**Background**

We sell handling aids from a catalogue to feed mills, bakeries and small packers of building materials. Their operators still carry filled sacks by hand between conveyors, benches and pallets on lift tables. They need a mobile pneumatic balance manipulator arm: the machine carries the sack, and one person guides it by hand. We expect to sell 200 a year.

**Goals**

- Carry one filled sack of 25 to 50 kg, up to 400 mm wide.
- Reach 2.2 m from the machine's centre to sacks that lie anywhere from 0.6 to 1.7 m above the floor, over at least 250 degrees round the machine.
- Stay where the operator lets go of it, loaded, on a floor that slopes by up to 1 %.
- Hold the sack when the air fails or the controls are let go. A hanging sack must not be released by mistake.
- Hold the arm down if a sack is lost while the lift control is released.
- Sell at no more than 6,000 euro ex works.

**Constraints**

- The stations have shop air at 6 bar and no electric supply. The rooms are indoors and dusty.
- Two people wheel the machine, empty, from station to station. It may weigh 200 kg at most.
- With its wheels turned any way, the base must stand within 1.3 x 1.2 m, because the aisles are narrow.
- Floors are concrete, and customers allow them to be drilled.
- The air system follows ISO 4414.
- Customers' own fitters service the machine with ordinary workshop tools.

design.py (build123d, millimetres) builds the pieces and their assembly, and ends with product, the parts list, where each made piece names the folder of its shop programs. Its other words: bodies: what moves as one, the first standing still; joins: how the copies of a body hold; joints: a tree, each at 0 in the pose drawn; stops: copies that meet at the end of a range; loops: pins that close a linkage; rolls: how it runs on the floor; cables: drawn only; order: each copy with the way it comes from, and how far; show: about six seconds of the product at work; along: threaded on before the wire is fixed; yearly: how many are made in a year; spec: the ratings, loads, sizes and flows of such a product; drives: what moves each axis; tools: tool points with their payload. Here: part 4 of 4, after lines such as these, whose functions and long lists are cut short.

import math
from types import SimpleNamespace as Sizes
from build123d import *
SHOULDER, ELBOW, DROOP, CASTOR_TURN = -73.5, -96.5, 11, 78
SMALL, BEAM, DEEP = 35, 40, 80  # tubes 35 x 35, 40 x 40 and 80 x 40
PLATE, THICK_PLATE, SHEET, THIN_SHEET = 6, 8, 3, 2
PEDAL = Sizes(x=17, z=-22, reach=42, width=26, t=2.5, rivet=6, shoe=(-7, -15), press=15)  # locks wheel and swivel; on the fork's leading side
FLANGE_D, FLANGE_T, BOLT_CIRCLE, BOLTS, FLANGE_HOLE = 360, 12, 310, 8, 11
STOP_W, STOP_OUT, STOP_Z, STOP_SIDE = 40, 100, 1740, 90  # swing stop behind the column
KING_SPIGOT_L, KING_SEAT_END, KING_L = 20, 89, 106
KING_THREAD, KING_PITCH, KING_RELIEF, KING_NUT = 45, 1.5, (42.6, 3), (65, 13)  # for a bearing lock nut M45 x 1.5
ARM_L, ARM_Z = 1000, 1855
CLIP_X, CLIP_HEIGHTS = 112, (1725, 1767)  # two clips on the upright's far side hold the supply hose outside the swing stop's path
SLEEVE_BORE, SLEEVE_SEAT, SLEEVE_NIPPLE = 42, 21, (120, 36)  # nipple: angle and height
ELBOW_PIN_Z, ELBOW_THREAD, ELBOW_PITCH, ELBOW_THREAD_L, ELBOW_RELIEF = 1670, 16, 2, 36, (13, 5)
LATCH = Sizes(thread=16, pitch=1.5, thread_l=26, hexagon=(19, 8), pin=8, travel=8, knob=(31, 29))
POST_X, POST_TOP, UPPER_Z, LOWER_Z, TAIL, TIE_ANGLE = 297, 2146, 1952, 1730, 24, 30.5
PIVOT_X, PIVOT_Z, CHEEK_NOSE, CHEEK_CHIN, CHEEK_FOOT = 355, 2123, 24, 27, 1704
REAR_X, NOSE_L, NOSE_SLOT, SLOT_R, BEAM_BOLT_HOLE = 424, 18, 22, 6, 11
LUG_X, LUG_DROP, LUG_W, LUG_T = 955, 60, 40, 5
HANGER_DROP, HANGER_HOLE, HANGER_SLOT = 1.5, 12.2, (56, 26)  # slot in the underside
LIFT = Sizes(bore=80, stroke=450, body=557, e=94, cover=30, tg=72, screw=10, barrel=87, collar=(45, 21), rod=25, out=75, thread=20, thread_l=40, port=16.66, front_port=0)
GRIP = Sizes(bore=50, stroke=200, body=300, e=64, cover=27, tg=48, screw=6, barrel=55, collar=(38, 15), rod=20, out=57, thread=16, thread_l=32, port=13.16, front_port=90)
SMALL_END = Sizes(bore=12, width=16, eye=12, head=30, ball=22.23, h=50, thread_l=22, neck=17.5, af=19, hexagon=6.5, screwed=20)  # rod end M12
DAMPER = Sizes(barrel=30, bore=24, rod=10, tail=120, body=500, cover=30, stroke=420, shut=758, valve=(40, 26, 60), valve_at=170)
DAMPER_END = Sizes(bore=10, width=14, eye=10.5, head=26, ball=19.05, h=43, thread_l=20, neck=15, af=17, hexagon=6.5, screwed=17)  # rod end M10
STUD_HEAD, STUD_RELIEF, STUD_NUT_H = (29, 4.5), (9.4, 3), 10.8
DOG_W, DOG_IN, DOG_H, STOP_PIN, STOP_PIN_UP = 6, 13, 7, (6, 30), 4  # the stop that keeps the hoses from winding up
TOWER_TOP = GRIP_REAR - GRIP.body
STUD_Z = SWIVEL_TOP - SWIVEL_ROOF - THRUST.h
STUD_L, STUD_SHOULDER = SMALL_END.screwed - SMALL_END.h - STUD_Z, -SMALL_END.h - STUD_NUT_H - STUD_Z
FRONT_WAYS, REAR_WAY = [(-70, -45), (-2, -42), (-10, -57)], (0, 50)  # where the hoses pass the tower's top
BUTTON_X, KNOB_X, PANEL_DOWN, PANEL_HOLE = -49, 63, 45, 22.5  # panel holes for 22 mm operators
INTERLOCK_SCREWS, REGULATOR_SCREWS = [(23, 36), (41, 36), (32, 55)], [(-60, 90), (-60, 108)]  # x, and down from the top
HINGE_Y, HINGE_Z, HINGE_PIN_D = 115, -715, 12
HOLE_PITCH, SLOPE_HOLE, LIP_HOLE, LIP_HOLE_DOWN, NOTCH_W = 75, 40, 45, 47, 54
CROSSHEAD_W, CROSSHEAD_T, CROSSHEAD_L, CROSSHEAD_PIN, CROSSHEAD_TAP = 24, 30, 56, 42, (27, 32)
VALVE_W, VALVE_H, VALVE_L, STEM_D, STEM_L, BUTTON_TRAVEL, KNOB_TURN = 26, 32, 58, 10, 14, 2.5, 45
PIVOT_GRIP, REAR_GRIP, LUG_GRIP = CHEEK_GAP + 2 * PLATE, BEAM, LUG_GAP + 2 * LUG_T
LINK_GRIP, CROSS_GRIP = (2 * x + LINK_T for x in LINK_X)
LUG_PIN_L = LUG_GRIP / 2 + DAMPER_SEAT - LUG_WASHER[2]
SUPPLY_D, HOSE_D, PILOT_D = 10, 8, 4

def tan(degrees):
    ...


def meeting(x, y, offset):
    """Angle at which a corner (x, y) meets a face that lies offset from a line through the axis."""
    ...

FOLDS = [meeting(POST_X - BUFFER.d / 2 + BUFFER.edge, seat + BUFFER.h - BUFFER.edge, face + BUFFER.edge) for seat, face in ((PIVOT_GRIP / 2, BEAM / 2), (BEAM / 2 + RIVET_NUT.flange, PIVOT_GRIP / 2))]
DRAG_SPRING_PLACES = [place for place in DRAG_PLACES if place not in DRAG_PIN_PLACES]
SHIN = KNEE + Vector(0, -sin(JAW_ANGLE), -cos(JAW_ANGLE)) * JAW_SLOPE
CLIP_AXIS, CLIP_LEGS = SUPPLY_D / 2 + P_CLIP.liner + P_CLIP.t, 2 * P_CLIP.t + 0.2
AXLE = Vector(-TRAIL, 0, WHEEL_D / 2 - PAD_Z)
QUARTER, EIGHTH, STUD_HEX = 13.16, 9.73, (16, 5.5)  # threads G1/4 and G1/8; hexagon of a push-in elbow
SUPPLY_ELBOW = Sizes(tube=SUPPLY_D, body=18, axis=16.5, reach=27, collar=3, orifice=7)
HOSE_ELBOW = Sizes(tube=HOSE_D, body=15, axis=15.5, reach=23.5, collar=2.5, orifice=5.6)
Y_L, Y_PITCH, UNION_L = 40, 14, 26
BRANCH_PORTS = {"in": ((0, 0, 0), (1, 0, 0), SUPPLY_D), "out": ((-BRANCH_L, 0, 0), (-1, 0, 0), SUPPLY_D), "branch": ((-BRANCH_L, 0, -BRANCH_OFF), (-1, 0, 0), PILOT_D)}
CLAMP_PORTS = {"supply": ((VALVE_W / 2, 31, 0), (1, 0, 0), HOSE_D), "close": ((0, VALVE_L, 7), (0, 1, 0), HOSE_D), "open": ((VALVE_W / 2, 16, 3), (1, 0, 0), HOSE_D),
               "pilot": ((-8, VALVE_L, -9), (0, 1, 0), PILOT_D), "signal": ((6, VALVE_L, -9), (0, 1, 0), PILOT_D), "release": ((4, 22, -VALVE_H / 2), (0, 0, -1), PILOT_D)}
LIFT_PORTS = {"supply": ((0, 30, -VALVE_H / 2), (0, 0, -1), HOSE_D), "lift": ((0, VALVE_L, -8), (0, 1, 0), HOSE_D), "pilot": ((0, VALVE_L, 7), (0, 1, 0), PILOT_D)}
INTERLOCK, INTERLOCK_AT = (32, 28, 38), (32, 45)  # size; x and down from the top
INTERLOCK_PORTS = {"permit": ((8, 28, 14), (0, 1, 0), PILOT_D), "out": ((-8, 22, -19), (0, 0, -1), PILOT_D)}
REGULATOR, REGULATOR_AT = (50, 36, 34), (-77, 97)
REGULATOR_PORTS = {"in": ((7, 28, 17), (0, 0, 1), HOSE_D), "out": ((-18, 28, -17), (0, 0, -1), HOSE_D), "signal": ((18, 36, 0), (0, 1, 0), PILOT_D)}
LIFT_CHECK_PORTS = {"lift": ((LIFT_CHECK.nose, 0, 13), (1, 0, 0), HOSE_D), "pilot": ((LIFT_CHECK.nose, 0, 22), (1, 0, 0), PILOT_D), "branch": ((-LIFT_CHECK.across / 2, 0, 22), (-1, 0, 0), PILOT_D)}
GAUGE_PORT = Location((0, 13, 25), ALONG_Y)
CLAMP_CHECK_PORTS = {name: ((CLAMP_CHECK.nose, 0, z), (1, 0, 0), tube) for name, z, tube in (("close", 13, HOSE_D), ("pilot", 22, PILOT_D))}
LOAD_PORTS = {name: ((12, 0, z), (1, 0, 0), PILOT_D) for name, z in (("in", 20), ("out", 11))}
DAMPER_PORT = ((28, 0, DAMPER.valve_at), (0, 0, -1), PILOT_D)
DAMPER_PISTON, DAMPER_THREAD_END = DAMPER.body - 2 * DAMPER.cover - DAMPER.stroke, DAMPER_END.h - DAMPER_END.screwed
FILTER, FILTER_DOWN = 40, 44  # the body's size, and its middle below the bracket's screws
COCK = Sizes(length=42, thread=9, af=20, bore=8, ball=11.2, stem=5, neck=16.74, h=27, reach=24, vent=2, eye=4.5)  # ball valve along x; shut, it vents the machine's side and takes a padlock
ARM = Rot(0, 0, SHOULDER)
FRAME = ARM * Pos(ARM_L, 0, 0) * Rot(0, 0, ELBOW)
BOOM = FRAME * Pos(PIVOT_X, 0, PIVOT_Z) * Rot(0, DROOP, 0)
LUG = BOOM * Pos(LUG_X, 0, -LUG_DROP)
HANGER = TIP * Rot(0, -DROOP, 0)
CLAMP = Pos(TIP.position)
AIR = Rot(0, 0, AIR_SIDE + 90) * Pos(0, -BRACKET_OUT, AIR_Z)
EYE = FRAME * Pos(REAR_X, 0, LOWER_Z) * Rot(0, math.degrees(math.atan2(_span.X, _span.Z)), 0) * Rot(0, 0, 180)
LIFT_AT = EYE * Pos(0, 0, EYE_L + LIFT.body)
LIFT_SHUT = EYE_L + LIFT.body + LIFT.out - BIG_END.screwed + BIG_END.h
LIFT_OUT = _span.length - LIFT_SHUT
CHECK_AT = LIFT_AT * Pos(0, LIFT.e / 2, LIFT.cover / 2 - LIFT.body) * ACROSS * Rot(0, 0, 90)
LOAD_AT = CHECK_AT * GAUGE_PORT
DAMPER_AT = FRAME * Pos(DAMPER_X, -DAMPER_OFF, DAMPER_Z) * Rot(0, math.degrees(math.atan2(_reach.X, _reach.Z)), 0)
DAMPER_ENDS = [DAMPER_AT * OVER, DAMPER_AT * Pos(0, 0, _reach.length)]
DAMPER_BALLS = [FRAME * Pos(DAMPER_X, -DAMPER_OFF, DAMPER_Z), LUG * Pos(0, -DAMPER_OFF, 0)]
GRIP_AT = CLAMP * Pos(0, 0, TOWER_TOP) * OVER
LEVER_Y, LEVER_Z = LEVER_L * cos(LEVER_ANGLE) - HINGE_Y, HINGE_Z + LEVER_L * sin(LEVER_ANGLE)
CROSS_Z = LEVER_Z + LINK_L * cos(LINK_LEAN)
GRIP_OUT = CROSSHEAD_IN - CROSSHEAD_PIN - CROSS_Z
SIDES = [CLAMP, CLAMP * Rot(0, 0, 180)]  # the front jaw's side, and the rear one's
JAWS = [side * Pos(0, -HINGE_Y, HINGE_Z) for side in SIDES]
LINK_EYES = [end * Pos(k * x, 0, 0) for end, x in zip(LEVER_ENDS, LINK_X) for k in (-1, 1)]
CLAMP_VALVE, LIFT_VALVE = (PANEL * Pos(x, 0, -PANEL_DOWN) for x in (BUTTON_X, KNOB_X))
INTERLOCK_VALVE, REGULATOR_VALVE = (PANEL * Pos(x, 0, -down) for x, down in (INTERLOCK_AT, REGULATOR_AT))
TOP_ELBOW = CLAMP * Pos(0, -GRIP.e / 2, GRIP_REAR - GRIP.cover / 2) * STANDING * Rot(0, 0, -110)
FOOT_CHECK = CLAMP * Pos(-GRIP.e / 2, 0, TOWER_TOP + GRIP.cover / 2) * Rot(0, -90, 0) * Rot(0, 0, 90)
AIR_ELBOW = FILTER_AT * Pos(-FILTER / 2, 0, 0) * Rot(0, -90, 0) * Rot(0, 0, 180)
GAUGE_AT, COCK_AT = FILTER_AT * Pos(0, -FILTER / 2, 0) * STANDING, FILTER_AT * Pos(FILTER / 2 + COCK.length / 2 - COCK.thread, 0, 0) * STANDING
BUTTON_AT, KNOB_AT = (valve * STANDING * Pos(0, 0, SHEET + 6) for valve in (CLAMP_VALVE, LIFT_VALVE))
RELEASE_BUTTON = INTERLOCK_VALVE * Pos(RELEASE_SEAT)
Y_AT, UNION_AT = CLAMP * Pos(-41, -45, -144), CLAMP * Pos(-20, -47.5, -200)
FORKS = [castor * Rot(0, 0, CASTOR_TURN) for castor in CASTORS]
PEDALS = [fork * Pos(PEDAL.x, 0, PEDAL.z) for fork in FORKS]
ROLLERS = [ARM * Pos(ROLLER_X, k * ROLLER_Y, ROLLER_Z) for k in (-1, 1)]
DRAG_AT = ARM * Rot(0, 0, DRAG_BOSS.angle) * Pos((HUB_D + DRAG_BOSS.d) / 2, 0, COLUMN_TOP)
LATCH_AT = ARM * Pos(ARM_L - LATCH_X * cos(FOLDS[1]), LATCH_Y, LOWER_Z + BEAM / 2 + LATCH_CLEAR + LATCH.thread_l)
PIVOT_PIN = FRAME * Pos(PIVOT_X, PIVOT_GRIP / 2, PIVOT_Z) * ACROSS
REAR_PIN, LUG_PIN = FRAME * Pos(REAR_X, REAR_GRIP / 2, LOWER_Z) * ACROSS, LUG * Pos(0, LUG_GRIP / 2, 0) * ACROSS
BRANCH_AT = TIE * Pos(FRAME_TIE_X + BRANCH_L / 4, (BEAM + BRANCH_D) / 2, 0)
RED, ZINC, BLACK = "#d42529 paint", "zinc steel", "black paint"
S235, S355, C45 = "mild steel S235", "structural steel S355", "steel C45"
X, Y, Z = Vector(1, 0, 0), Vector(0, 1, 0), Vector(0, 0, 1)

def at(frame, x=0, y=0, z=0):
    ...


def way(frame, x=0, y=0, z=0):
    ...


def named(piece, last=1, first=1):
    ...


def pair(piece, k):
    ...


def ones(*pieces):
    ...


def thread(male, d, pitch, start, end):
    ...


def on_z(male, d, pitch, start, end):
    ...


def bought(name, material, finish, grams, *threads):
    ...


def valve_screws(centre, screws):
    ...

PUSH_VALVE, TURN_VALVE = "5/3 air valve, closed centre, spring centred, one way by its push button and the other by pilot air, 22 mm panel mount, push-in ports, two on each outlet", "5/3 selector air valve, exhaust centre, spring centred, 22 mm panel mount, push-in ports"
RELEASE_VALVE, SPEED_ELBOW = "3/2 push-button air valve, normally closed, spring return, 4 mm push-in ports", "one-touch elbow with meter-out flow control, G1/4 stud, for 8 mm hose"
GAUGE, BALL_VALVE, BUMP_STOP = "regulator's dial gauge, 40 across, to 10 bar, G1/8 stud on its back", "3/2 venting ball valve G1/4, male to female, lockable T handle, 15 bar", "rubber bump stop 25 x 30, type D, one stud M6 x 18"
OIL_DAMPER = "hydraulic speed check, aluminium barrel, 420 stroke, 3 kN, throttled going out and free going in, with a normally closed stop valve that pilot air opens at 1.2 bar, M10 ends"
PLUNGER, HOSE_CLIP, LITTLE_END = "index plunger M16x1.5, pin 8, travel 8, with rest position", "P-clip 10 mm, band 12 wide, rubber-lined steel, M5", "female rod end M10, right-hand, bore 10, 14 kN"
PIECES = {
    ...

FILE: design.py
    "Damper rod": bought(OIL_DAMPER, "chromed steel C45", "chrome", 380, on_z(True, DAMPER.rod, 1.5, DAMPER.shut - DAMPER_THREAD_END - 30, DAMPER.shut - DAMPER_THREAD_END)),
    "Damper rod end": bought(LITTLE_END, "zinc steel", ZINC, 55, on_z(False, DAMPER_END.bore, 1.5, -DAMPER_END.h, DAMPER_END.thread_l - DAMPER_END.h)), "Damper ball": bought(LITTLE_END, "bearing steel", "chrome", 17),
    "Lift check valve": bought("pilot-operated check valve with flow control, manual release and gauge port, G3/8, 8 mm tube with a 4 mm branch, 10 bar", "brass", "nickel", 115, on_z(True, LIFT.port, 1.337, 0, -8), thread(False, EIGHTH, 0.907, at(GAUGE_PORT), at(GAUGE_PORT, z=-8))),
    "Load valve": bought("pneumatic threshold valve, adjustable, set to pass its signal under 2.1 bar, G1/8 stud, 4 mm push-in ports", "brass", "nickel", 35, on_z(True, EIGHTH, 0.907, 0, -6)),
    "Clamp check valve": bought("pilot-operated check valve with flow control and manual release, G1/4, 8 mm tube, 10 bar", "brass", "nickel", 65, on_z(True, GRIP.port, 1.337, 0, -8)),
    "Silencer": bought("flush sintered silencer with hexagon socket, taper thread R3/8 with sealant", "brass", "brass", 11, on_z(True, LIFT.port, 1.337, 0, -8)),
    "Filter regulator": bought("air filter-regulator G1/4, relieving, with backflow, bracket and bowl, 0.5 to 8.5 bar", "aluminium", "grey paint", 260, *[thread(False, QUARTER, 1.337, (k * FILTER / 2, -FILTER / 2 - 2, 0), (k * 10, -FILTER / 2 - 2, 0)) for k in (-1, 1)], thread(False, EIGHTH, 0.907, (0, -FILTER - 2, 0), (0, 8 - FILTER, 0))),
    "Gauge": bought(GAUGE, S235, BLACK, 70, on_z(True, EIGHTH, 0.907, 0, -8)), "Gauge dial": bought(GAUGE, "aluminium", "white paint", 1.5),
    "Shut-off valve": bought(BALL_VALVE, "brass", "nickel", 62, *[thread(k < 0, QUARTER, 1.337, X * k * COCK.length / 2, X * k * (COCK.length / 2 - COCK.thread)) for k in (-1, 1)]),
    "Shut-off handle": bought(BALL_VALVE, "aluminium", "red paint", 7),
    "Coupling plug": bought("air coupling plug, 7.2 mm, G1/4 male", "brass", "nickel", 18, on_z(True, QUARTER, 1.337, 0, -8)),
    "Supply elbow": bought("one-touch air fitting, L-shaped, G1/4 stud, for 10 mm hose", "pbt", "black plastic", 23, on_z(True, QUARTER, 1.337, 0, -7)),
    "Clamp elbow": bought(SPEED_ELBOW, "pbt", "black plastic", 28, on_z(True, QUARTER, 1.337, 0, -7)), "Speed knob": bought(SPEED_ELBOW, "brass", "nickel", 4),
    "Y connector": bought("push-in Y connector, 10 mm to two 8 mm tubes, 10 bar", "pbt", "black plastic", 16),
    "Branch connector": bought("push-in Y connector, 10 mm run with a 4 mm branch, 10 bar", "pbt", "black plastic", 14),
    "Union": bought("push-in straight union, 8 mm tube, 10 bar", "pbt", "black plastic", 6),
    "Clamp valve": bought(PUSH_VALVE, "aluminium", "dark grey paint", 130, thread(True, 22, 1, (0, 0, 0), (0, -SHEET - 6, 0))), "Clamp button": bought(PUSH_VALVE, "ABS", "#2f7d55 plastic", 4),
    "Lift valve": bought(TURN_VALVE, "aluminium", "dark grey paint", 140, thread(True, 22, 1, (0, 0, 0), (0, -SHEET - 6, 0))), "Lift knob": bought(TURN_VALVE, "ABS", "#1d2740 plastic", 6),
    "Bezel": bought("guard ring M22 x 1 for a panel valve, 15 high", "aluminium", "chrome", 15, on_z(False, 22, 1, 0, 8)),
    "Interlock valve": bought(RELEASE_VALVE, "aluminium", "dark grey paint", 90, *valve_screws(INTERLOCK_AT, INTERLOCK_SCREWS)), "Release button": bought(RELEASE_VALVE, "ABS", "black plastic", 2),
    "Balance regulator": bought("pilot-operated air regulator, relieving, with a bias spring set to 1.8 bar, to 8 bar, push-in ports", "aluminium", "#343c58 paint", 170, *valve_screws(REGULATOR_AT, REGULATOR_SCREWS)),
    **{name: {**bought("nylon cable tie 4.8 wide, drawn round a square tube and its hoses", "pa66", "white plastic", 2), "flexible": True} for name in ("Arm hose tie", "Frame hose tie", "Boom hose tie")},
}
PIECES["King pin"]["threads"] = [on_z(True, KING_THREAD, KING_PITCH, KING_SEAT_END + KING_RELIEF[1], KING_L)]
PIECES["Elbow pin"]["threads"] = [on_z(True, ELBOW_THREAD, ELBOW_PITCH, 0, ELBOW_THREAD_L - ELBOW_RELIEF[1])]
PIECES["Swivel stud"]["threads"] = [on_z(True, SMALL_END.bore, 1.75, STUD_SHOULDER + STUD_RELIEF[1], STUD_L)]
PIECES["Crosshead"]["threads"] = [on_z(False, GRIP.thread, 1.5, 0, -CROSSHEAD_TAP[0])]


def barrel_parts(prefix):
    return ones(*[f"{prefix} {part}" for part in ("barrel", "front cover", "rear cover", "rod bush", "rod seal")]) + named(f"{prefix} tie rod", 4)


def jaw_parts(k):
    return [f"{piece}-{k}" for piece in ("Jaw", "Jaw toe", "Knuckle")] + [name for piece in ("Jaw lining", "Jaw lever", "Jaw rib", "Lip gusset", "Jaw bush") for name in pair(piece, k)]


BODIES = {
    "base": ["Column-1"],
    **{f"fork {k}": [f"Castor fork-{k}"] for k in range(1, 5)},
    **{f"wheel {k}": [f"Castor wheel-{k}"] for k in range(1, 5)},
    **{f"pedal {k}": [f"Castor pedal-{k}"] for k in range(1, 5)},
    "inner arm": ones("Hub", "Arm", "Elbow sleeve", "Upright cap", "Upright", "Upright foot", "Brace", "Sleeve web", "Shoulder seal", "Dust cap", "Rivet nut", "Buffer", "Buffer plate", "Arm hose tie") + named("Roller ear", 4) + named("Shoulder cup", 2) + named("Elbow cup", 2) + named("Elbow seal", 2) + named("Grease nipple", 2) + named("Roller axle", 2) + named("Roller bolt", 2) + named("Roller nut", 2)
    + ones("Drag boss", "Drag pad", "Pad spring", "Drag screw", "Latch lug", "Latch body") + named("Clip band", 2) + named("Clip liner", 2) + named("Clip screw", 2),
    "latch": ["Latch pin-1"],
    **{f"roller {k}": [f"Roller-{k}"] + pair("Needle cup", k) + pair("Needles", k) for k in (1, 2)},
    "outer frame": ones("Upper beam", "Beam cap", "Post", "Tie", "Elbow pin", "Near cheek", "Far cheek", "Lower beam", "Beam sleeve", "Lower boss", "Drag washer", "Elbow washer", "Elbow nut", "Beam bolt", "Beam nut", "Pivot pin", "Pin circlip", "Rear pin", "Elbow spacer", "Frame hose tie") + named("Elbow cone", 2) + ["Pin circlip-2", "Buffer-2", "Buffer plate-2"]
    + ones("Damper post", "Damper washer", "Damper ball", "Damper bolt", "Branch connector") + named("Washer spring", len(DRAG_SPRING_PLACES)) + named("Drag pin", 2),
    "boom": ones("Boom", "Boom plug", "Boom boss", "Lug bridge", "Lug pin", "Lift rod end ball", "Hanger ball", "Hanger bolt", "Hanger nut") + named("Lug", 2) + named("Boom bush", 2) + named("Hanger spacer", 2) + named("Boom hose tie", 2) + ["Lug spacer-1", "Lug washer-1", "Damper washer-2", "Damper ball-2", "Damper bolt-2"],
    "lift cylinder": barrel_parts("Lift") + ones("Rear eye", "Lift check valve", "Load valve", "Silencer") + named("Eye screw", 4),
    "lift rod": ones("Lift rod", "Lift piston seal", "Lift jam nut", "Lift rod end"),
    "damper": ones("Damper barrel", "Damper jam nut", "Damper rod end"), "damper rod": ["Damper rod-1", "Damper jam nut-2", "Damper rod end-2"],
    "hanger": ones("Hanger rod end", "Stud nut", "Swivel stud", "Stop pin", "Thrust shaft washer"),
    "clamp body": barrel_parts("Clamp") + ones("Swivel head", "Thrust housing washer", "Control tower", "Tower back", "Hood", "Handle", "Crossbar", "Clamp valve", "Lift valve", "Interlock valve", "Balance regulator", "Y connector", "Union", "Clamp elbow", "Speed knob", "Clamp check valve", "Big grommet")
    + named("End cover", 2) + named("Clinch nut", 4) + named("Handle plug", 2) + named("Clamp screw", 16) + named("Cover screw", 4) + named("Hinge block", 4) + named("Hinge pin", 2) + named("E-clip", 7, 4) + named("Bezel", 2) + named("Valve screw", 5) + named("Hinge tie", 2) + named("Small grommet", 3),
    "button": ["Clamp button-1"], "release button": ["Release button-1"], "knob": ["Lift knob-1"], "shut-off handle": ["Shut-off handle-1"],
    "clamp rod": ones("Clamp rod", "Clamp piston seal", "Clamp jam nut", "Crosshead", "Cross pin") + named("Link spacer", 2) + ["E-clip-2"],
    "front jaw": jaw_parts(1) + ["Link pin-1", "E-clip-1"], "rear jaw": jaw_parts(2) + ["Cross pin-2", "E-clip-3"],
    **{f"link {k}": [f"Link-{k}"] for k in range(1, 5)},
}


def joined(how, first, *others):
    return [[first, other, how] for other in others]


# All welds are MIG fillets or flare welds, 2 to 5 leg, but for the column's butt weld. Bearing nut and elbow nut are drawn to 50 N m.
# Screws and studs without a lock nut or jam nut are set with threadlocker, and air threads with sealant
JOINS = [
    *[j for k in (1, 2) for j in joined("weld", f"End rail-{k}", *named("Side rail", 2), *named("Inner rail", 2), f"Spine-{k}")],
    *[j for k in (1, 2) for j in joined("weld", f"Cross rail-{k}", *named("Inner rail", 2), f"Spine-{k}", "Mounting disc-1")],
    *[j for k in range(6) for j in joined("weld", f"Rung-{k + 1}", f"Side rail-{k // 3 + 1}", f"Inner rail-{k // 3 + 1}")],
    *[j for k in range(4) for j in joined("weld", f"Castor pad-{k + 1}", f"Side rail-{k % 2 + 1}", f"End rail-{k // 2 + 1}")],
    *[j for k in (1, 2) for j in joined("press", f"Side rail-{k}", *pair("Rail plug", k))],
    *joined("weld", "Column-1", *ones("Flange", "Column head", "Air bracket"), *named("Foot gusset", 4)),
    *joined("weld", "Column head-1", "Column cap-1", "Swing stop-1"),
    *joined("weld", "Flange-1", *named("Foot gusset", 4)),
    ["King pin-1", "Column cap-1", "weld"],
    *joined("weld", "Arm-1", *ones("Hub", "Elbow sleeve", "Upright cap", "Brace")),
    ["Rivet nut-1", "Arm-1", "crimp"],
    *joined("weld", "Upright-1", *ones("Upright cap", "Upright foot", "Brace"), *named("Roller ear", 4)),
    ["Drag boss-1", "Hub-1", "weld"], ["Latch lug-1", "Brace-1", "weld"], *joined("press", "Lower boss-1", *named("Drag pin", 2)),
    *joined("weld", "Sleeve web-1", "Brace-1", "Elbow sleeve-1"),
    *joined("press", "Hub-1", *named("Shoulder cup", 2), "Shoulder seal-1", "Dust cap-1"),
    *joined("press", "Elbow sleeve-1", *named("Elbow cup", 2), *named("Elbow seal", 2)),
    *[j for k in (1, 2) for j in joined("press", f"Roller-{k}", *pair("Needle cup", k))],
    *joined("weld", "Post-1", *ones("Upper beam", "Tie", "Near cheek", "Far cheek")),
    *joined("weld", "Upper beam-1", "Tie-1", "Elbow pin-1", "Beam cap-1"),
    *joined("weld", "Lower beam-1", "Lower boss-1", "Beam sleeve-1", "Damper post-1"),
    *joined("weld", "Boom-1", "Boom boss-1", "Lug bridge-1", *named("Lug", 2)), *joined("weld", "Lug bridge-1", *named("Lug", 2)),
    *joined("press", "Boom boss-1", *named("Boom bush", 2)), ["Boom-1", "Boom plug-1", "press"],
    *[[f"{name} front cover-1", f"{name} rod bush-1", "press"] for name in ("Lift", "Clamp")],
    ["Swivel stud-1", "Stop pin-1", "press"], ["Swivel head-1", "Thrust housing washer-1", "press"],
    ["Pivot pin-1", "Near cheek-1", "press"], ["Rear pin-1", "Lower beam-1", "press"], ["Lug pin-1", "Lug-2", "press"], ["Pin circlip-1", "Pivot pin-1", "snap"], ["Pin circlip-2", "Rear pin-1", "snap"],
    *joined("weld", "Hood-1", "Control tower-1", "Tower back-1"), ["Control tower-1", "Tower back-1", "weld"],
    *joined("weld", "Handle-1", "Crossbar-1", *named("End cover", 2)), *joined("press", "Handle-1", *named("Handle plug", 2)),
    *joined("press", "End cover-1", "Clinch nut-1", "Clinch nut-4"), *joined("press", "End cover-2", "Clinch nut-2", "Clinch nut-3"),
    *[j for k in (1, 2) for j in joined("weld", f"Knuckle-{k}", f"Jaw-{k}", *pair("Jaw lever", k), *pair("Jaw rib", k))],
    *[j for k in (1, 2) for j in joined("weld", f"Jaw-{k}", f"Jaw toe-{k}", *pair("Jaw lever", k), *pair("Jaw rib", k), *pair("Lip gusset", k))],
    *[j for k in (1, 2) for j in joined("weld", f"Jaw toe-{k}", *pair("Lip gusset", k))],
    *[j for k in (1, 2) for j in joined("press", f"Knuckle-{k}", *pair("Jaw bush", k))],
    *[j for k in (1, 2) for j in joined("glue", f"Jaw-{k}", *pair("Jaw lining", k))],
    *[[name, "Control tower-1", "snap"] for name in named("Small grommet", 3) + ones("Big grommet")],  # pinched to go in
    ["Arm hose tie-1", "Arm-1", "tie"], *joined("tie", "Frame hose tie-1", "Tie-1", "Branch connector-1"), *joined("tie", "Boom-1", *named("Boom hose tie", 2)),
]


def boom_rise(travel):
    """Degrees by which the boom rises when the lift rod moves out so far."""
    rear, lug = math.hypot(REAR_X - PIVOT_X, LOWER_Z - PIVOT_Z), math.hypot(LUG_X, LUG_DROP)
    opening = lambda span: math.degrees(math.acos((rear**2 + lug**2 - span**2) / (2 * rear * lug)))
    return opening(LIFT_SHUT + LIFT_OUT + travel) - opening(LIFT_SHUT + LIFT_OUT)


SWING = meeting(STOP_OUT, STOP_W / 2, DEEP / 2)
SHOULDER_RANGE = [STOP_SIDE + SWING - 360 - SHOULDER, STOP_SIDE - SWING - SHOULDER]
ELBOW_RANGE = [FOLDS[0] - 180 - ELBOW, 180 - FOLDS[1] - ELBOW]
HANG = 90 - meeting(HANGER_SLOT[0] / 2, SMALL / 2 - HANGER_DROP, SMALL_END.neck / 2)
HANGER_RANGE = [-DROOP - HANG, HANG - DROOP]
SWIVEL = 180 - meeting(DOG_IN, DOG_W / 2, STOP_PIN[0] / 2)
HANGER_TILT = 13  # across the slot, as far as the rod end's ball allows
LIFT_RANGE, GRIP_RANGE = [-LIFT_OUT, LIFT.stroke - LIFT_OUT], [-GRIP_OUT, GRIP.stroke - GRIP_OUT]


def joint(name, on, moves, frame, axis, span=None, kind="hinge", **more):
    return {"name": name, "type": kind, "on": on, "moves": moves, "at": at(frame), "axis": way(frame, *axis), **({"range": span} if span else {}), **more}


JOINTS = [
    joint("shoulder", "base", "inner arm", ARM * Pos(0, 0, ARM_Z), Z, SHOULDER_RANGE, holds_by=["Drag pad-1", "Column cap-1"]),  # the operator swings shoulder, elbow and swivel
    joint("elbow", "inner arm", "outer frame", FRAME * Pos(0, 0, ARM_Z), Z, ELBOW_RANGE, holds_by=["Drag washer-1", "Elbow sleeve-1"]),
    joint("latch", "inner arm", "latch", LATCH_AT, -Z, [0, LATCH.travel], "slide", after={"elbow": ELBOW_RANGE[1]}, holds_by=["Latch body-1", "Latch pin-1"]),  # drawn back in its rest
    joint("boom pivot", "outer frame", "boom", BOOM, -Y),
    joint("cylinder pivot", "outer frame", "lift cylinder", EYE, Y),
    joint("lift", "lift cylinder", "lift rod", LIFT_AT, Z, LIFT_RANGE, "slide"),
    joint("damper pivot", "outer frame", "damper", DAMPER_AT, Y),
    joint("damper", "damper", "damper rod", DAMPER_AT, Z, kind="slide"),
    joint("hanger", "boom", "hanger", HANGER, -Y, {"turn": HANGER_RANGE, "tilt": [-HANGER_TILT, HANGER_TILT], "lean": [-HANGER_TILT, HANGER_TILT]}, "ball", holds_by="hand"),
    joint("swivel", "hanger", "clamp body", CLAMP * Pos(0, 0, STUD_Z), Z, [-SWIVEL, SWIVEL]),
    joint("clamp", "clamp body", "clamp rod", GRIP_AT, Z, GRIP_RANGE, "slide"),
    *[joint(f"{name} jaw hinge", "clamp body", f"{name} jaw", jaw, X) for name, jaw in zip(("front", "rear"), JAWS)],
    *[joint(f"link hinge {k}", "clamp rod", f"link {k}", eye * Pos(0, -LEVER_Y, CROSS_Z - LEVER_Z), X) for k, eye in enumerate(LINK_EYES, 1)],
    joint("clamp button", "clamp body", "button", BUTTON_AT, -Z, [0, BUTTON_TRAVEL], "slide", holds_by=["Clamp valve-1", "Clamp button-1"]),
    joint("release", "clamp body", "release button", RELEASE_BUTTON, -Z, [0, BUTTON_TRAVEL], "slide", holds_by="hand"),  # the valve's own spring returns it
    joint("lift knob", "clamp body", "knob", KNOB_AT, Z, [-KNOB_TURN, KNOB_TURN], holds_by="hand"),  # the valve's own spring centres it
    joint("shut-off", "base", "shut-off handle", COCK_AT, -Z, [0, 90], holds_by=["Shut-off valve-1", "Shut-off handle-1"]),
    *[joint(f"roller {k + 1}", "inner arm", f"roller {k + 1}", roller, Z) for k, roller in enumerate(ROLLERS)],
    *[joint(f"castor {k + 1}", "base", f"fork {k + 1}", fork, Z) for k, fork in enumerate(FORKS)],
    *[joint(f"wheel {k + 1}", f"fork {k + 1}", f"wheel {k + 1}", fork * Pos(AXLE), Y) for k, fork in enumerate(FORKS)],
    *[joint(f"brake {k}", f"fork {k}", f"pedal {k}", pedal, Y, [0, PEDAL.press], holds_by=[f"Castor fork-{k}", f"Castor pedal-{k}"]) for k, pedal in enumerate(PEDALS, 1)],
]


INSERTED = 7  # a hose's end in its push-in socket


def port(frame, place, direction, *_):
    return frame * Pos(place), way(frame, *direction)


def hose(d, finish, start, corners, end):
    """A hose from one port to another: start and end are (body, port); it is bent round each corner (body, place) at a little over three diameters."""
    def stub(body, mouth):
        return body, mouth[0].position, Vector(mouth[1])
    (first, a, out), (last, b, into) = stub(*start), stub(*end)
    points = [a, *[place.position for _, place in corners], b]
    through = [[first, list(a - out * INSERTED), list(out)]]
    for (body, _), before, here, after in zip(corners, points, points[1:], points[2:]):
        u, v = (here - before).normalized(), (after - here).normalized()
        reach = min(max(3.2 * d * tan(u.get_angle(v) / 2), 2 * d), *[(here - p).length * (0.98 if p in (a, b) else 0.49) for p in (before, after)])
        through += [[body, list(here - u * reach), list(u)], [body, list(here + v * reach), list(v)]]
    return {"d": d, "finish": finish, "through": through + [[last, list(b - into * INSERTED), list(-into)]]}


def along(body, frame, *places):
    return [(body, frame * Pos(place)) for place in places]


def in_clamp(*places):
    return along("clamp body", CLAMP, *places)


def on_clamp(frame, *socket):
    return "clamp body", port(frame, *socket)


def on_frame(frame, *socket):
    return "outer frame", port(frame, *socket)


def on_lift(frame, *socket):
    return "lift cylinder", port(frame, *socket)


ORANGE, BLUE = "#f08a66 plastic", "#2f8fe6 plastic"
SUPPLY_MOUTH, ELBOW_MOUTH = (((e.reach, 0, e.axis), X) for e in (SUPPLY_ELBOW, HOSE_ELBOW))
BESIDE, BOOM_SIDE, IN_CLIPS = (BEAM + SUPPLY_D + 0.5) / 2, -(SMALL + SUPPLY_D + 0.5) / 2, DEEP / 2 + CLIP_AXIS
REGULATOR_WAY, SUPPLY_WAY, OPEN_WAY = FRONT_WAYS
OVER_TOP, FOOT_PORT_Z = TOWER_TOP + 23, TOWER_TOP + GRIP.cover / 2


def to_the_boom(x, y, z):
    """From a valve's height z up through the rear grommet, with a bow of slack for swivel and swing."""
    x, y = x + REAR_WAY[0], y + REAR_WAY[1]
    return in_clamp((x, y, z), (x, y, OVER_TOP + 20), (x, y + 70, -200))


CABLES = [
    hose(SUPPLY_D, ORANGE, ("base", port(AIR_ELBOW, *SUPPLY_MOUTH)), [
        *along("base", AIR, (-36.5, -22, -220), (-40, -112, -220), (-45, -90, 130)),  # slack for the shoulder
        *along("inner arm", ARM, (20, 98, 1460), (130, 56, 1560), (130, 56, 1666), (CLIP_X, IN_CLIPS, 1702), (CLIP_X, IN_CLIPS, 1818), (CLIP_X, BESIDE, 1878), (770, BESIDE, 1878)),
        *along("inner arm", ARM, (835, 32, 1792), (925, 60, 1792), (925, 70, 1990)),  # slack for the elbow
        *along("outer frame", BRANCH_AT, (45, 0, 0))], on_frame(BRANCH_AT, *BRANCH_PORTS["in"])),
    hose(SUPPLY_D, ORANGE, on_frame(BRANCH_AT, *BRANCH_PORTS["out"]), [
        *along("outer frame", BRANCH_AT, (-150, 0, 0)), *along("outer frame", FRAME, (285, -39, 2126)),
        *along("boom", BOOM, (15, -39, 8), (66, BOOM_SIDE, 8), (1190, BOOM_SIDE, 8)),
        *in_clamp((8, 26, -40), (-40, 0, -80), (-41, -45, -108))], on_clamp(Y_AT, (0, 0, 0), Z)),
    hose(HOSE_D, ORANGE, on_clamp(LIFT_VALVE, *LIFT_PORTS["lift"]), [
        *in_clamp((KNOB_X, 47, -446)), *to_the_boom(0, -3, -446),
        *along("boom", BOOM, (1244, -47, 4), (1170, BOOM_SIDE, -1.5), (80, BOOM_SIDE, -1.5), (20, -49, 2)),
        *along("outer frame", FRAME, (270, -49, 2128), (270, -33, 2000), (270, -42, 1731), (385, -60, 1725))], on_lift(CHECK_AT, *LIFT_CHECK_PORTS["lift"])),
    hose(PILOT_D, ORANGE, on_clamp(LIFT_VALVE, *LIFT_PORTS["pilot"]), [
        *in_clamp((KNOB_X, 53.5, -431)), *to_the_boom(-2.5, 3.5, -431),
        *along("boom", BOOM, (1244, -56, -3), (1160, BOOM_SIDE - 1.75, -8), (80, BOOM_SIDE - 1.75, -8), (20, -49, -6)),
        *along("outer frame", FRAME, (279, -49, 2119), (279, -33, 2000), (279, -33, 1800), (279, -42, 1743), (385, -69, 1726))], on_lift(CHECK_AT, *LIFT_CHECK_PORTS["pilot"])),
    hose(PILOT_D, ORANGE, on_clamp(INTERLOCK_VALVE, *INTERLOCK_PORTS["permit"]), [
        *in_clamp((40, 53.5, -424)), *to_the_boom(2.5, 3.5, -424),
        *along("boom", BOOM, (1236, -55, -9), (1160, BOOM_SIDE + 2.75, -8), (80, BOOM_SIDE + 2.75, -8), (20, -42, -8)),
        *along("outer frame", FRAME, (262, -42, 2114), (262, -33, 2000), (262, -33, 1800), (258, -42, 1722), (390, -76, 1724), (450, -72, 1710))], on_lift(LOAD_AT, *LOAD_PORTS["out"])),
    hose(PILOT_D, ORANGE, on_frame(BRANCH_AT, *BRANCH_PORTS["branch"]), along("outer frame", FRAME, (254, -29, 2095), (254, -33, 1800), (251, -42, 1716), (390, -76, 1718), (450, -72, 1701)), on_lift(LOAD_AT, *LOAD_PORTS["in"])),
    hose(PILOT_D, ORANGE, on_lift(CHECK_AT, *LIFT_CHECK_PORTS["branch"]), [*along("lift cylinder", EYE, (0, 69, 78), (-36, 68, 85)), *along("damper", DAMPER_AT, (74, 0, 150), (28, 0, 156))], ("damper", port(DAMPER_AT, *DAMPER_PORT))),
    hose(HOSE_D, BLUE, on_clamp(Y_AT, (-Y_PITCH / 2, 0, -Y_L), -Z), in_clamp((-48, -45, -250), (*REGULATOR_WAY, OVER_TOP)), on_clamp(REGULATOR_VALVE, *REGULATOR_PORTS["in"])),
    hose(HOSE_D, BLUE, on_clamp(Y_AT, (Y_PITCH / 2, 0, -Y_L), -Z), in_clamp((-34, -45, -225), (-24, -38, -290), (*SUPPLY_WAY, OVER_TOP), (*SUPPLY_WAY, -438)), on_clamp(CLAMP_VALVE, *CLAMP_PORTS["supply"])),
    hose(HOSE_D, ORANGE, on_clamp(REGULATOR_VALVE, *REGULATOR_PORTS["out"]), in_clamp((-95, -45, -534), (KNOB_X, -43, -534)), on_clamp(LIFT_VALVE, *LIFT_PORTS["supply"])),
    hose(HOSE_D, BLUE, on_clamp(CLAMP_VALVE, *CLAMP_PORTS["close"]), in_clamp((BUTTON_X, 105, -431), (-45, 105, FOOT_PORT_Z)), on_clamp(FOOT_CHECK, *CLAMP_CHECK_PORTS["close"])),
    hose(PILOT_D, BLUE, on_clamp(INTERLOCK_VALVE, *INTERLOCK_PORTS["out"]), in_clamp((24, -51, -480), (-45, -51, -480)), on_clamp(CLAMP_VALVE, *CLAMP_PORTS["release"])),
    hose(HOSE_D, BLUE, on_clamp(CLAMP_VALVE, *CLAMP_PORTS["open"]), in_clamp((*OPEN_WAY, -435), (*OPEN_WAY, OVER_TOP), (-20, -47.5, -260)), on_clamp(UNION_AT, (0, 0, -UNION_L), -Z)),
    hose(HOSE_D, ORANGE, on_clamp(UNION_AT, (0, 0, 0), Z), in_clamp((-20, -47.5, -162)), on_clamp(TOP_ELBOW, *ELBOW_MOUTH)),
    hose(PILOT_D, BLUE, on_clamp(CLAMP_VALVE, *CLAMP_PORTS["pilot"]), in_clamp((-57, 95, -447), (-56, 95, FOOT_PORT_Z)), on_clamp(FOOT_CHECK, *CLAMP_CHECK_PORTS["pilot"])),
    hose(PILOT_D, BLUE, on_clamp(CLAMP_VALVE, *CLAMP_PORTS["signal"]), in_clamp((-43, 2, -447), (-59, 2, -490)), on_clamp(REGULATOR_VALVE, *REGULATOR_PORTS["signal"])),
]


def put(names, frame=None, direction=Z, travel=100):
    names = [names] if isinstance(names, str) else names
    return {"put": names, "from": way(frame, *direction), "travel": travel} if frame else {"put": names}

def group(name, *steps):
    return {"group": name, "steps": list(steps)}


def pinned(pin, clip, frame, grip):
    return [put(pin, frame, Z, grip + 15), put(clip, frame, -Z, 12)]


def jaw_steps(k, name):
    jaw = JAWS[k - 1]
    return group(name, put(f"Jaw-{k}"), put(f"Jaw toe-{k}", jaw, Y, 40), put(pair("Lip gusset", k), jaw, Y, 60), put(pair("Jaw rib", k), jaw, Y, 100), put(f"Knuckle-{k}", jaw, Z, 60), put(pair("Jaw lever", k), jaw, Y, 60),
                 put(pair("Jaw lining", k), jaw, Y, 60), put(f"Jaw bush-{2 * k - 1}", jaw, -X, 25), put(f"Jaw bush-{2 * k}", jaw, X, 25))


def led_in(names, frame, *moves):
    """A way in of several straight moves, given from the piece's place outward."""
    return {"put": names, "path": [list(Vector(way(frame, *move)) * Vector(move).length) for move in moves]}


HERE = Location()
ORDER = [
    put(named("Side rail", 2)), put(named("End rail", 2), HERE), put(named("Inner rail", 2), HERE), put(named("Rung", 6), HERE), put(named("Cross rail", 2), HERE), put(named("Spine", 2), HERE),
    put(named("Castor pad", 4), HERE, -Z, 30), put("Mounting disc-1", HERE), put(named("Rail plug", 4)[::2], HERE, -Y, 20), put(named("Rail plug", 4)[1::2], HERE, Y, 20),
    *[put([f"Castor {part}-{k}" for part in ("plate", "fork", "wheel", "pedal")], HERE, -Z, 40) for k in range(1, 5)],
    *[{**led_in([f"Castor {part}-{k + 1}" for k in range(16) if k % 4 // 2 == half], HERE, -Z * drop, X * (120 * half - 60)),
       "aside": {name: [12 - 24 * half, 0, 0] for piece in ("fork", "wheel", "pedal") for name in named(f"Castor {piece}", 4)}}
      for part, drop in (("washer", 1), ("bolt", 14.1)) for half in (0, 1)],
    group("column", group("column head", put("Column head-1"), put("Swing stop-1", Rot(0, 0, STOP_SIDE), X), put("Column cap-1", HERE), put("King pin-1", HERE)),
          put("Flange-1"), put("Column-1", HERE), put(named("Foot gusset", 4), HERE, Z, 200), put("@column head", HERE), put("Air bracket-1", AIR, -Y)),
    put("@column", HERE), put(named("Flange washer", BOLTS), HERE, Z, 20), put(named("Flange bolt", BOLTS), HERE, Z, 40),
    put("Filter regulator-1", AIR, -Y), put(named("Bracket screw", 2), AIR, -Y, 20), led_in(named("Bracket nut", 2), AIR, Y * 7.5, Z * 40), put(ones("Gauge", "Gauge dial"), AIR, -Y, 20),
    put(ones("Shut-off valve", "Shut-off handle"), AIR, X, 20), put("Coupling plug-1", AIR, X, 20), put("Supply elbow-1", AIR, -X, 20),
    group("inner arm", put("Arm-1"), put("Hub-1", ARM, -X), put("Elbow sleeve-1", ARM, X), put("Upright cap-1", ARM, -Z), put("Upright-1", ARM, -Z), put("Brace-1", ARM, -Z), put("Sleeve web-1", ARM, -Z),
          put(named("Roller ear", 2), ARM, -Y), put(named("Roller ear", 4, 3), ARM, Y), put("Upright foot-1", ARM, -Z), put("Drag boss-1", DRAG_AT, X, 40), put("Latch lug-1", ARM, Y, 40),
          put(["Shoulder cup-1", "Shoulder cone-1"], ARM, -Z, 50), put("Shoulder seal-1", ARM, -Z, 20), put("Shoulder spacer-1", ARM, Z, 90), put(["Shoulder cup-2", "Shoulder cone-2"], ARM, Z, 70),
          put(["Elbow cup-1", "Elbow cone-1"], ARM, -Z, 40), put("Elbow seal-1", ARM, -Z, 20), put("Elbow spacer-1", ARM, Z, 140), put(["Elbow cup-2", "Elbow cone-2"], ARM, Z, 40), put("Elbow seal-2", ARM, Z, 20),
          put("Grease nipple-1", ARM, -X, 15), put("Grease nipple-2", ARM * Rot(0, 0, SLEEVE_NIPPLE[0]), X, 15), put("Rivet nut-1", ARM, Y, 20), put(["Buffer-1", "Buffer plate-1"], ARM, Y, 25), put(ones("Latch body", "Latch pin"), ARM, Z, 40)),
    put("@inner arm", HERE, Z, 320), put("Bearing nut-1", HERE, Z, 50), put("Dust cap-1", HERE, Z, 20), put("Drag pad-1", HERE, Z, 80), put("Pad spring-1", HERE, Z, 60), put("Drag screw-1", HERE, Z, 30),
    *[step for k, side in ((1, -1), (2, 1)) for step in (
        group(f"roller {k}", put(f"Roller-{k}"), put([f"Needle cup-{2 * k - 1}", f"Needles-{2 * k - 1}"], HERE, -Z, 25), put([f"Needle cup-{2 * k}", f"Needles-{2 * k}"], HERE, Z, 25), put(f"Roller axle-{k}", HERE, Z, 50)),
        put(f"@roller {k}", ARM, Y * side), put(f"Roller bolt-{k}", HERE, Z, 90), put(f"Roller nut-{k}", HERE, -Z, 20))],
    group("outer frame", put("Upper beam-1"), put("Elbow pin-1", FRAME, -Z, 60), put("Beam cap-1", FRAME, -X, 20), put("Post-1", FRAME, X), put("Tie-1", FRAME, (-1, 0, 1)), put("Near cheek-1", FRAME, Y), put("Far cheek-1", FRAME, -Y),
          put(["Buffer-2", "Buffer plate-2"], FRAME, -Y, 25)),
    put("@outer frame", HERE, Z, 260),
    group("lower beam", put("Lower beam-1"), put("Lower boss-1", FRAME, -X), put("Beam sleeve-1", FRAME, Y, 50), put("Damper post-1", FRAME, Z, 30),
          put(named("Drag pin", 2), FRAME, Z, 30), put(named("Washer spring", len(DRAG_SPRING_PLACES)), FRAME, Z, 40), put("Drag washer-1", FRAME, Z, 20)),
    put("@lower beam", HERE, -Z, 120), put("Elbow washer-1", HERE, -Z, 45), put("Elbow nut-1", HERE, -Z, 45), put("Beam bolt-1", FRAME, Y, 80), put("Beam nut-1", FRAME, -Y, 25),
    group("boom", put("Boom-1"), put("Boom boss-1", BOOM, -X), put("Lug bridge-1", BOOM, -Z), put(named("Lug", 2), BOOM, -Z), put("Boom bush-1", BOOM, -Y, 25), put("Boom bush-2", BOOM, Y, 25)),
    put("@boom", BOOM, X), *pinned("Pivot pin-1", "Pin circlip-1", PIVOT_PIN, PIVOT_GRIP),
    group("lift cylinder", put(barrel_parts("Lift") + ones("Lift rod", "Lift piston seal")), put("Rear eye-1", EYE, -Z), put(named("Eye screw", 4), EYE, -Z, 40), put("Lift jam nut-1", EYE, Z, 50),
          put(ones("Lift rod end", "Lift rod end ball"), EYE, Z, 40), put(ones("Lift check valve", "Silencer"), EYE, Y, 20), put("Load valve-1", EYE, -X, 20)),
    put("@lift cylinder", EYE, -X, 90), *pinned("Rear pin-1", "Pin circlip-2", REAR_PIN, REAR_GRIP), put("Lug pin-1", LUG_PIN, Z, LUG_PIN_L + 10), put("Lug spacer-1", FRAME, -Y, 45), put("Lug washer-1", FRAME, -Y, 10), put(named("Damper washer", 2), FRAME, -Y, 10),
    group("damper", put(ones("Damper barrel", "Damper rod")), *[step for k, end in enumerate(DAMPER_ENDS, 1) for step in (put(f"Damper jam nut-{k}", end, Z, 30), put([f"Damper rod end-{k}", f"Damper ball-{k}"], end, Z, 25))]),
    put("@damper", FRAME, -Y, 60), put(named("Damper bolt", 2), FRAME, -Y, 45),
    group("clamp",
          put("Hood-1"), put("Tower back-1", CLAMP), put("Control tower-1", CLAMP), put(named("Small grommet", 3) + ones("Big grommet"), CLAMP, Z, 10),
          group("handle", put("Handle-1"), put("Crossbar-1", CLAMP, -Y), put(named("End cover", 2), CLAMP, Y, 300),
                put(named("Clinch nut", 2), CLAMP, Y, 10), put(named("Clinch nut", 4, 3), CLAMP, -Y, 10), put(named("Handle plug", 2), CLAMP, Y, 15)),
          put("@handle", CLAMP, -Z, 330), put(named("Cover screw", 2), CLAMP, -Y, 20), put(named("Cover screw", 4, 3), CLAMP, Y, 20),
          led_in(ones("Interlock valve", "Release button"), CLAMP, -Z * 18, X * 120), put("Balance regulator-1", CLAMP, -X, 60), put(named("Valve screw", 5), CLAMP, -Y, 20),
          led_in(ones("Clamp valve", "Clamp button"), CLAMP, Y * 35, -X * 80), led_in(ones("Lift valve", "Lift knob"), CLAMP, Y * 42, X * 80), put(named("Bezel", 2), CLAMP, -Y, 40),
          put(barrel_parts("Clamp") + ones("Clamp rod", "Clamp piston seal"), CLAMP, Z, 200), put(named("Clamp screw", 8, 5), CLAMP, -Z, 25),
          put(ones("Clamp elbow", "Speed knob"), CLAMP, -Y, 20), put("Clamp check valve-1", CLAMP, -X, 20), put("Clamp jam nut-1", CLAMP, -Z, 220),
          group("crosshead", put("Crosshead-1"), put(named("Link", 4), CLAMP, -Z, 60), put(named("Link spacer", 2), CLAMP, Z, 80), put("Cross pin-1", CLAMP, X, CROSS_GRIP + 15), put("E-clip-2", CLAMP, -Z, 20)),
          put("@crosshead", CLAMP, -Z, 220),
          group("jaws", jaw_steps(1, "front jaw"), jaw_steps(2, "rear jaw"), put("@front jaw"), put(named("Hinge tie", 2), CLAMP, Y, 60), put("@rear jaw", CLAMP, Y, 250),
                put(named("Hinge block", 4), CLAMP, Z, 80), put(named("Hinge pin", 2), CLAMP, X, 280), put(named("E-clip", 7, 4), CLAMP, -Z, 20)),
          put("@jaws", CLAMP, -Z, 150), put(named("Clamp screw", 16, 9), CLAMP, Z, 25),
          *[led_in([pin], side, X * 70, -Z * 104, -X * 70, -Z * 300) for pin, side in zip(("Link pin-1", "Cross pin-2"), SIDES)], put(["E-clip-1", "E-clip-3"], CLAMP, -Z, 20),
          group("swivel", put("Swivel head-1"), put(ones("Thrust housing washer", "Thrust shaft washer"), CLAMP, -Z, 25), put("Swivel stud-1", CLAMP, -Z, 75), put("Stop pin-1", CLAMP, -Y, 25)),
          put("@swivel", CLAMP, Z, 20), put(named("Clamp screw", 4), CLAMP, Z, 25), put("Stud nut-1", CLAMP, Z, 45), put(ones("Hanger rod end", "Hanger ball"), CLAMP, Z, 30)),
    put("@clamp", CLAMP, -Z, 60), put(named("Hanger spacer", 2), BOOM, X, 60), put("Hanger bolt-1", BOOM, Y, 60), put("Hanger nut-1", BOOM, -Y, 25), put("Boom plug-1", BOOM, X, 20),
    put(ones("Y connector", "Union"), CLAMP, -Y, 40),
    put("Branch connector-1", FRAME, -Y, 40), *[put([f"Clip band-{k}", f"Clip liner-{k}"], ARM, Y, 30) for k in (1, 2)], put(named("Clip screw", 2), ARM, Y, 20),
    {"put": ones("Arm hose tie", "Frame hose tie") + named("Boom hose tie", 2), "in_place": "tied"},
]


def lifted(travel):
    """The boom's move, with the clamp hanging plumb."""
    return {"lift": travel, "hanger.turn": -boom_rise(travel), "hanger.tilt": 0, "hanger.lean": 0}


product = {
    "name": "Mobile pneumatic sack manipulator",
    "yearly": 200,
    "pieces": PIECES,
    "bodies": BODIES,
    "joins": JOINS,
    "joints": JOINTS,
    "stops": [
        *[{"joint": "shoulder", "at": end, "between": ["Upright-1", "Swing stop-1"]} for end in SHOULDER_RANGE],
        {"joint": "elbow", "at": ELBOW_RANGE[0], "between": ["Buffer-2", "Arm-1"]},
        {"joint": "elbow", "at": ELBOW_RANGE[1], "between": ["Near cheek-1", "Buffer-1"]},
        *[{"joint": "hanger.turn", "at": end, "between": ["Hanger rod end-1", "Boom-1"]} for end in HANGER_RANGE],
        *[{"joint": "swivel", "at": end, "between": ["Swivel head-1", "Stop pin-1"]} for end in (-SWIVEL, SWIVEL)],
        *[{"joint": name.lower(), "at": end, "between": [f"{name} rod-1", f"{name} {cover} cover-1"]} for name, span in (("Lift", LIFT_RANGE), ("Clamp", GRIP_RANGE)) for end, cover in zip(span, ("rear", "front"))],
    ],
    "loops": [
        *[{"between": [rod, "boom"], "at": at(ball), "axis": way(ball, *Y)} for rod, ball in (("lift rod", LUG), ("damper rod", DAMPER_BALLS[1]))],
        *[{"between": [f"link {k}", "front jaw" if k < 3 else "rear jaw"], "at": at(eye), "axis": way(eye, *X)} for k, eye in enumerate(LINK_EYES, 1)],
    ],
    # Rated at 6 bar, peak at 7 bar; the damper's throttle sets the speed up, and flow controls in the cylinders' ports the others. The clamp closes by drawing in, from 465 to 195 between the toes, with 150 to 80 N m a jaw.
    # The toes carry the sack from below: on flanks at 45 degrees and at a friction of 0.3 they hold 2.7 times its weight or more.
    # They go down to 530 above the floor, and open there too: it serves conveyors, benches and pallets on a lift table, and a sack is let go 0.38 m above a floor pallet's deck.
    "drives": [
        {"joint": "lift", "by": ["Lift barrel-1", "Lift rod-1"], "rated": 3016, "peak": 3519, "speed": 130},
        {"joint": "clamp", "by": ["Clamp barrel-1", "Clamp rod-1"], "rated": 990, "peak": 1155, "speed": 200},
    ],
    # The base alone doesn't balance a sack: at full reach 2.0 kN m tilts the column, and 0.8 kN m resists. It is wheeled only empty, with the elbow folded and latched.
    # Before the latch is drawn, the four castors are locked trailing outward and the base is set on four M12 floor studs (1.1 kN of pull each), which belong to the site.
    # A nut below and a nut above clamp each pad's gusset, so that nothing is drawn across air, and level the base within 0.5 %; the drags hold the loaded arm on 1.4 % or more.
    "tools": [{"on": "Hood-1", "at": at(CLAMP, 0, 0, HINGE_Z + SHIN.Z - LIP_HOLE_DOWN), "payload_kg": 50}],
    "rolls": {"along": way(FORKS[0], *X), "wheels": [[f"wheel {k}", f"Castor wheel-{k}"] for k in range(1, 5)]},
    # One supply and no electrics: shop air, 6 bar, about 300 l/min, through coupling, shut-off valve and filter-regulator, and by a 10 mm hose through the branch connector to the Y connector.
    # Lift cylinder: Y connector, balance regulator, lift valve, 8 mm hose, check valve in the rear port. To lower, the lift valve vents that hose and opens the check valve by the 4 mm pilot hose.
    # No hose is open to the cylinder's side of that valve, and the front port breathes through the silencer.
    # Two pressures: the regulator gives 1.8 bar while the jaws are open (the empty boom takes 1.0 to 1.2), and the full 6 bar while the jaws' closing hose pilots it (a sack takes 3.8 to 4.5).
    # Clamp cylinder: Y connector, clamp valve, check valve in the front port. The jaws close only while the green button is held, and stop when it is let go; the valve stores no command.
    # To open, pilot air throws the clamp valve the other way, which feeds the rear port and opens that check valve. It comes from the branch connector, by 4 mm hoses through two valves in series:
    # the load valve, which passes under 2.1 bar, when no sack hangs in the jaws; and the interlock valve, while its button is held. So the empty clamp opens at any height, and a burst pilot hose leaves the jaws shut.
    # Stop: let go, both valves centre, and check valves and damper hold boom and jaws. The shut-off valve cuts the supply and vents its hoses, and nothing moves then or when the air returns;
    # the lift check valve's manual release then lowers the boom through its flow control, and the clamp check valve's vents its cylinder and frees the jaws.
    "cables": CABLES,
    "order": ORDER,
    "show": [
        {"move": {**lifted(-70), "clamp": GRIP_RANGE[1] - 5}, "seconds": 0.8},
        {"move": {"clamp": GRIP_RANGE[0] + 25}, "seconds": 0.8},
        {"move": lifted(60), "seconds": 1},
        {"move": {"shoulder": -40, "elbow": -20, "swivel": 60}, "seconds": 1.2},
        {"move": lifted(-40), "seconds": 0.8},
        {"move": {"clamp": GRIP_RANGE[1] - 5}, "seconds": 0.8},
        {"move": {**lifted(0), "shoulder": 0, "elbow": 0, "swivel": 0, "clamp": 0}, "seconds": 1},
    ],
    "spec": {
        "grams": 166000,
        "loads": [{"on": f"Jaw toe-{k}", "newtons": 245} for k in (1, 2)],
        "flows": [{"of": "air", "bar": 6, "in": at(COCK_AT, COCK.length / 2 + 22), "out": at(AIR_ELBOW, SUPPLY_ELBOW.reach - 3, 0, SUPPLY_ELBOW.axis), "open": {"shut-off": 0}, "shut": {"shut-off": 90}, "bore": 6}],
    },
}
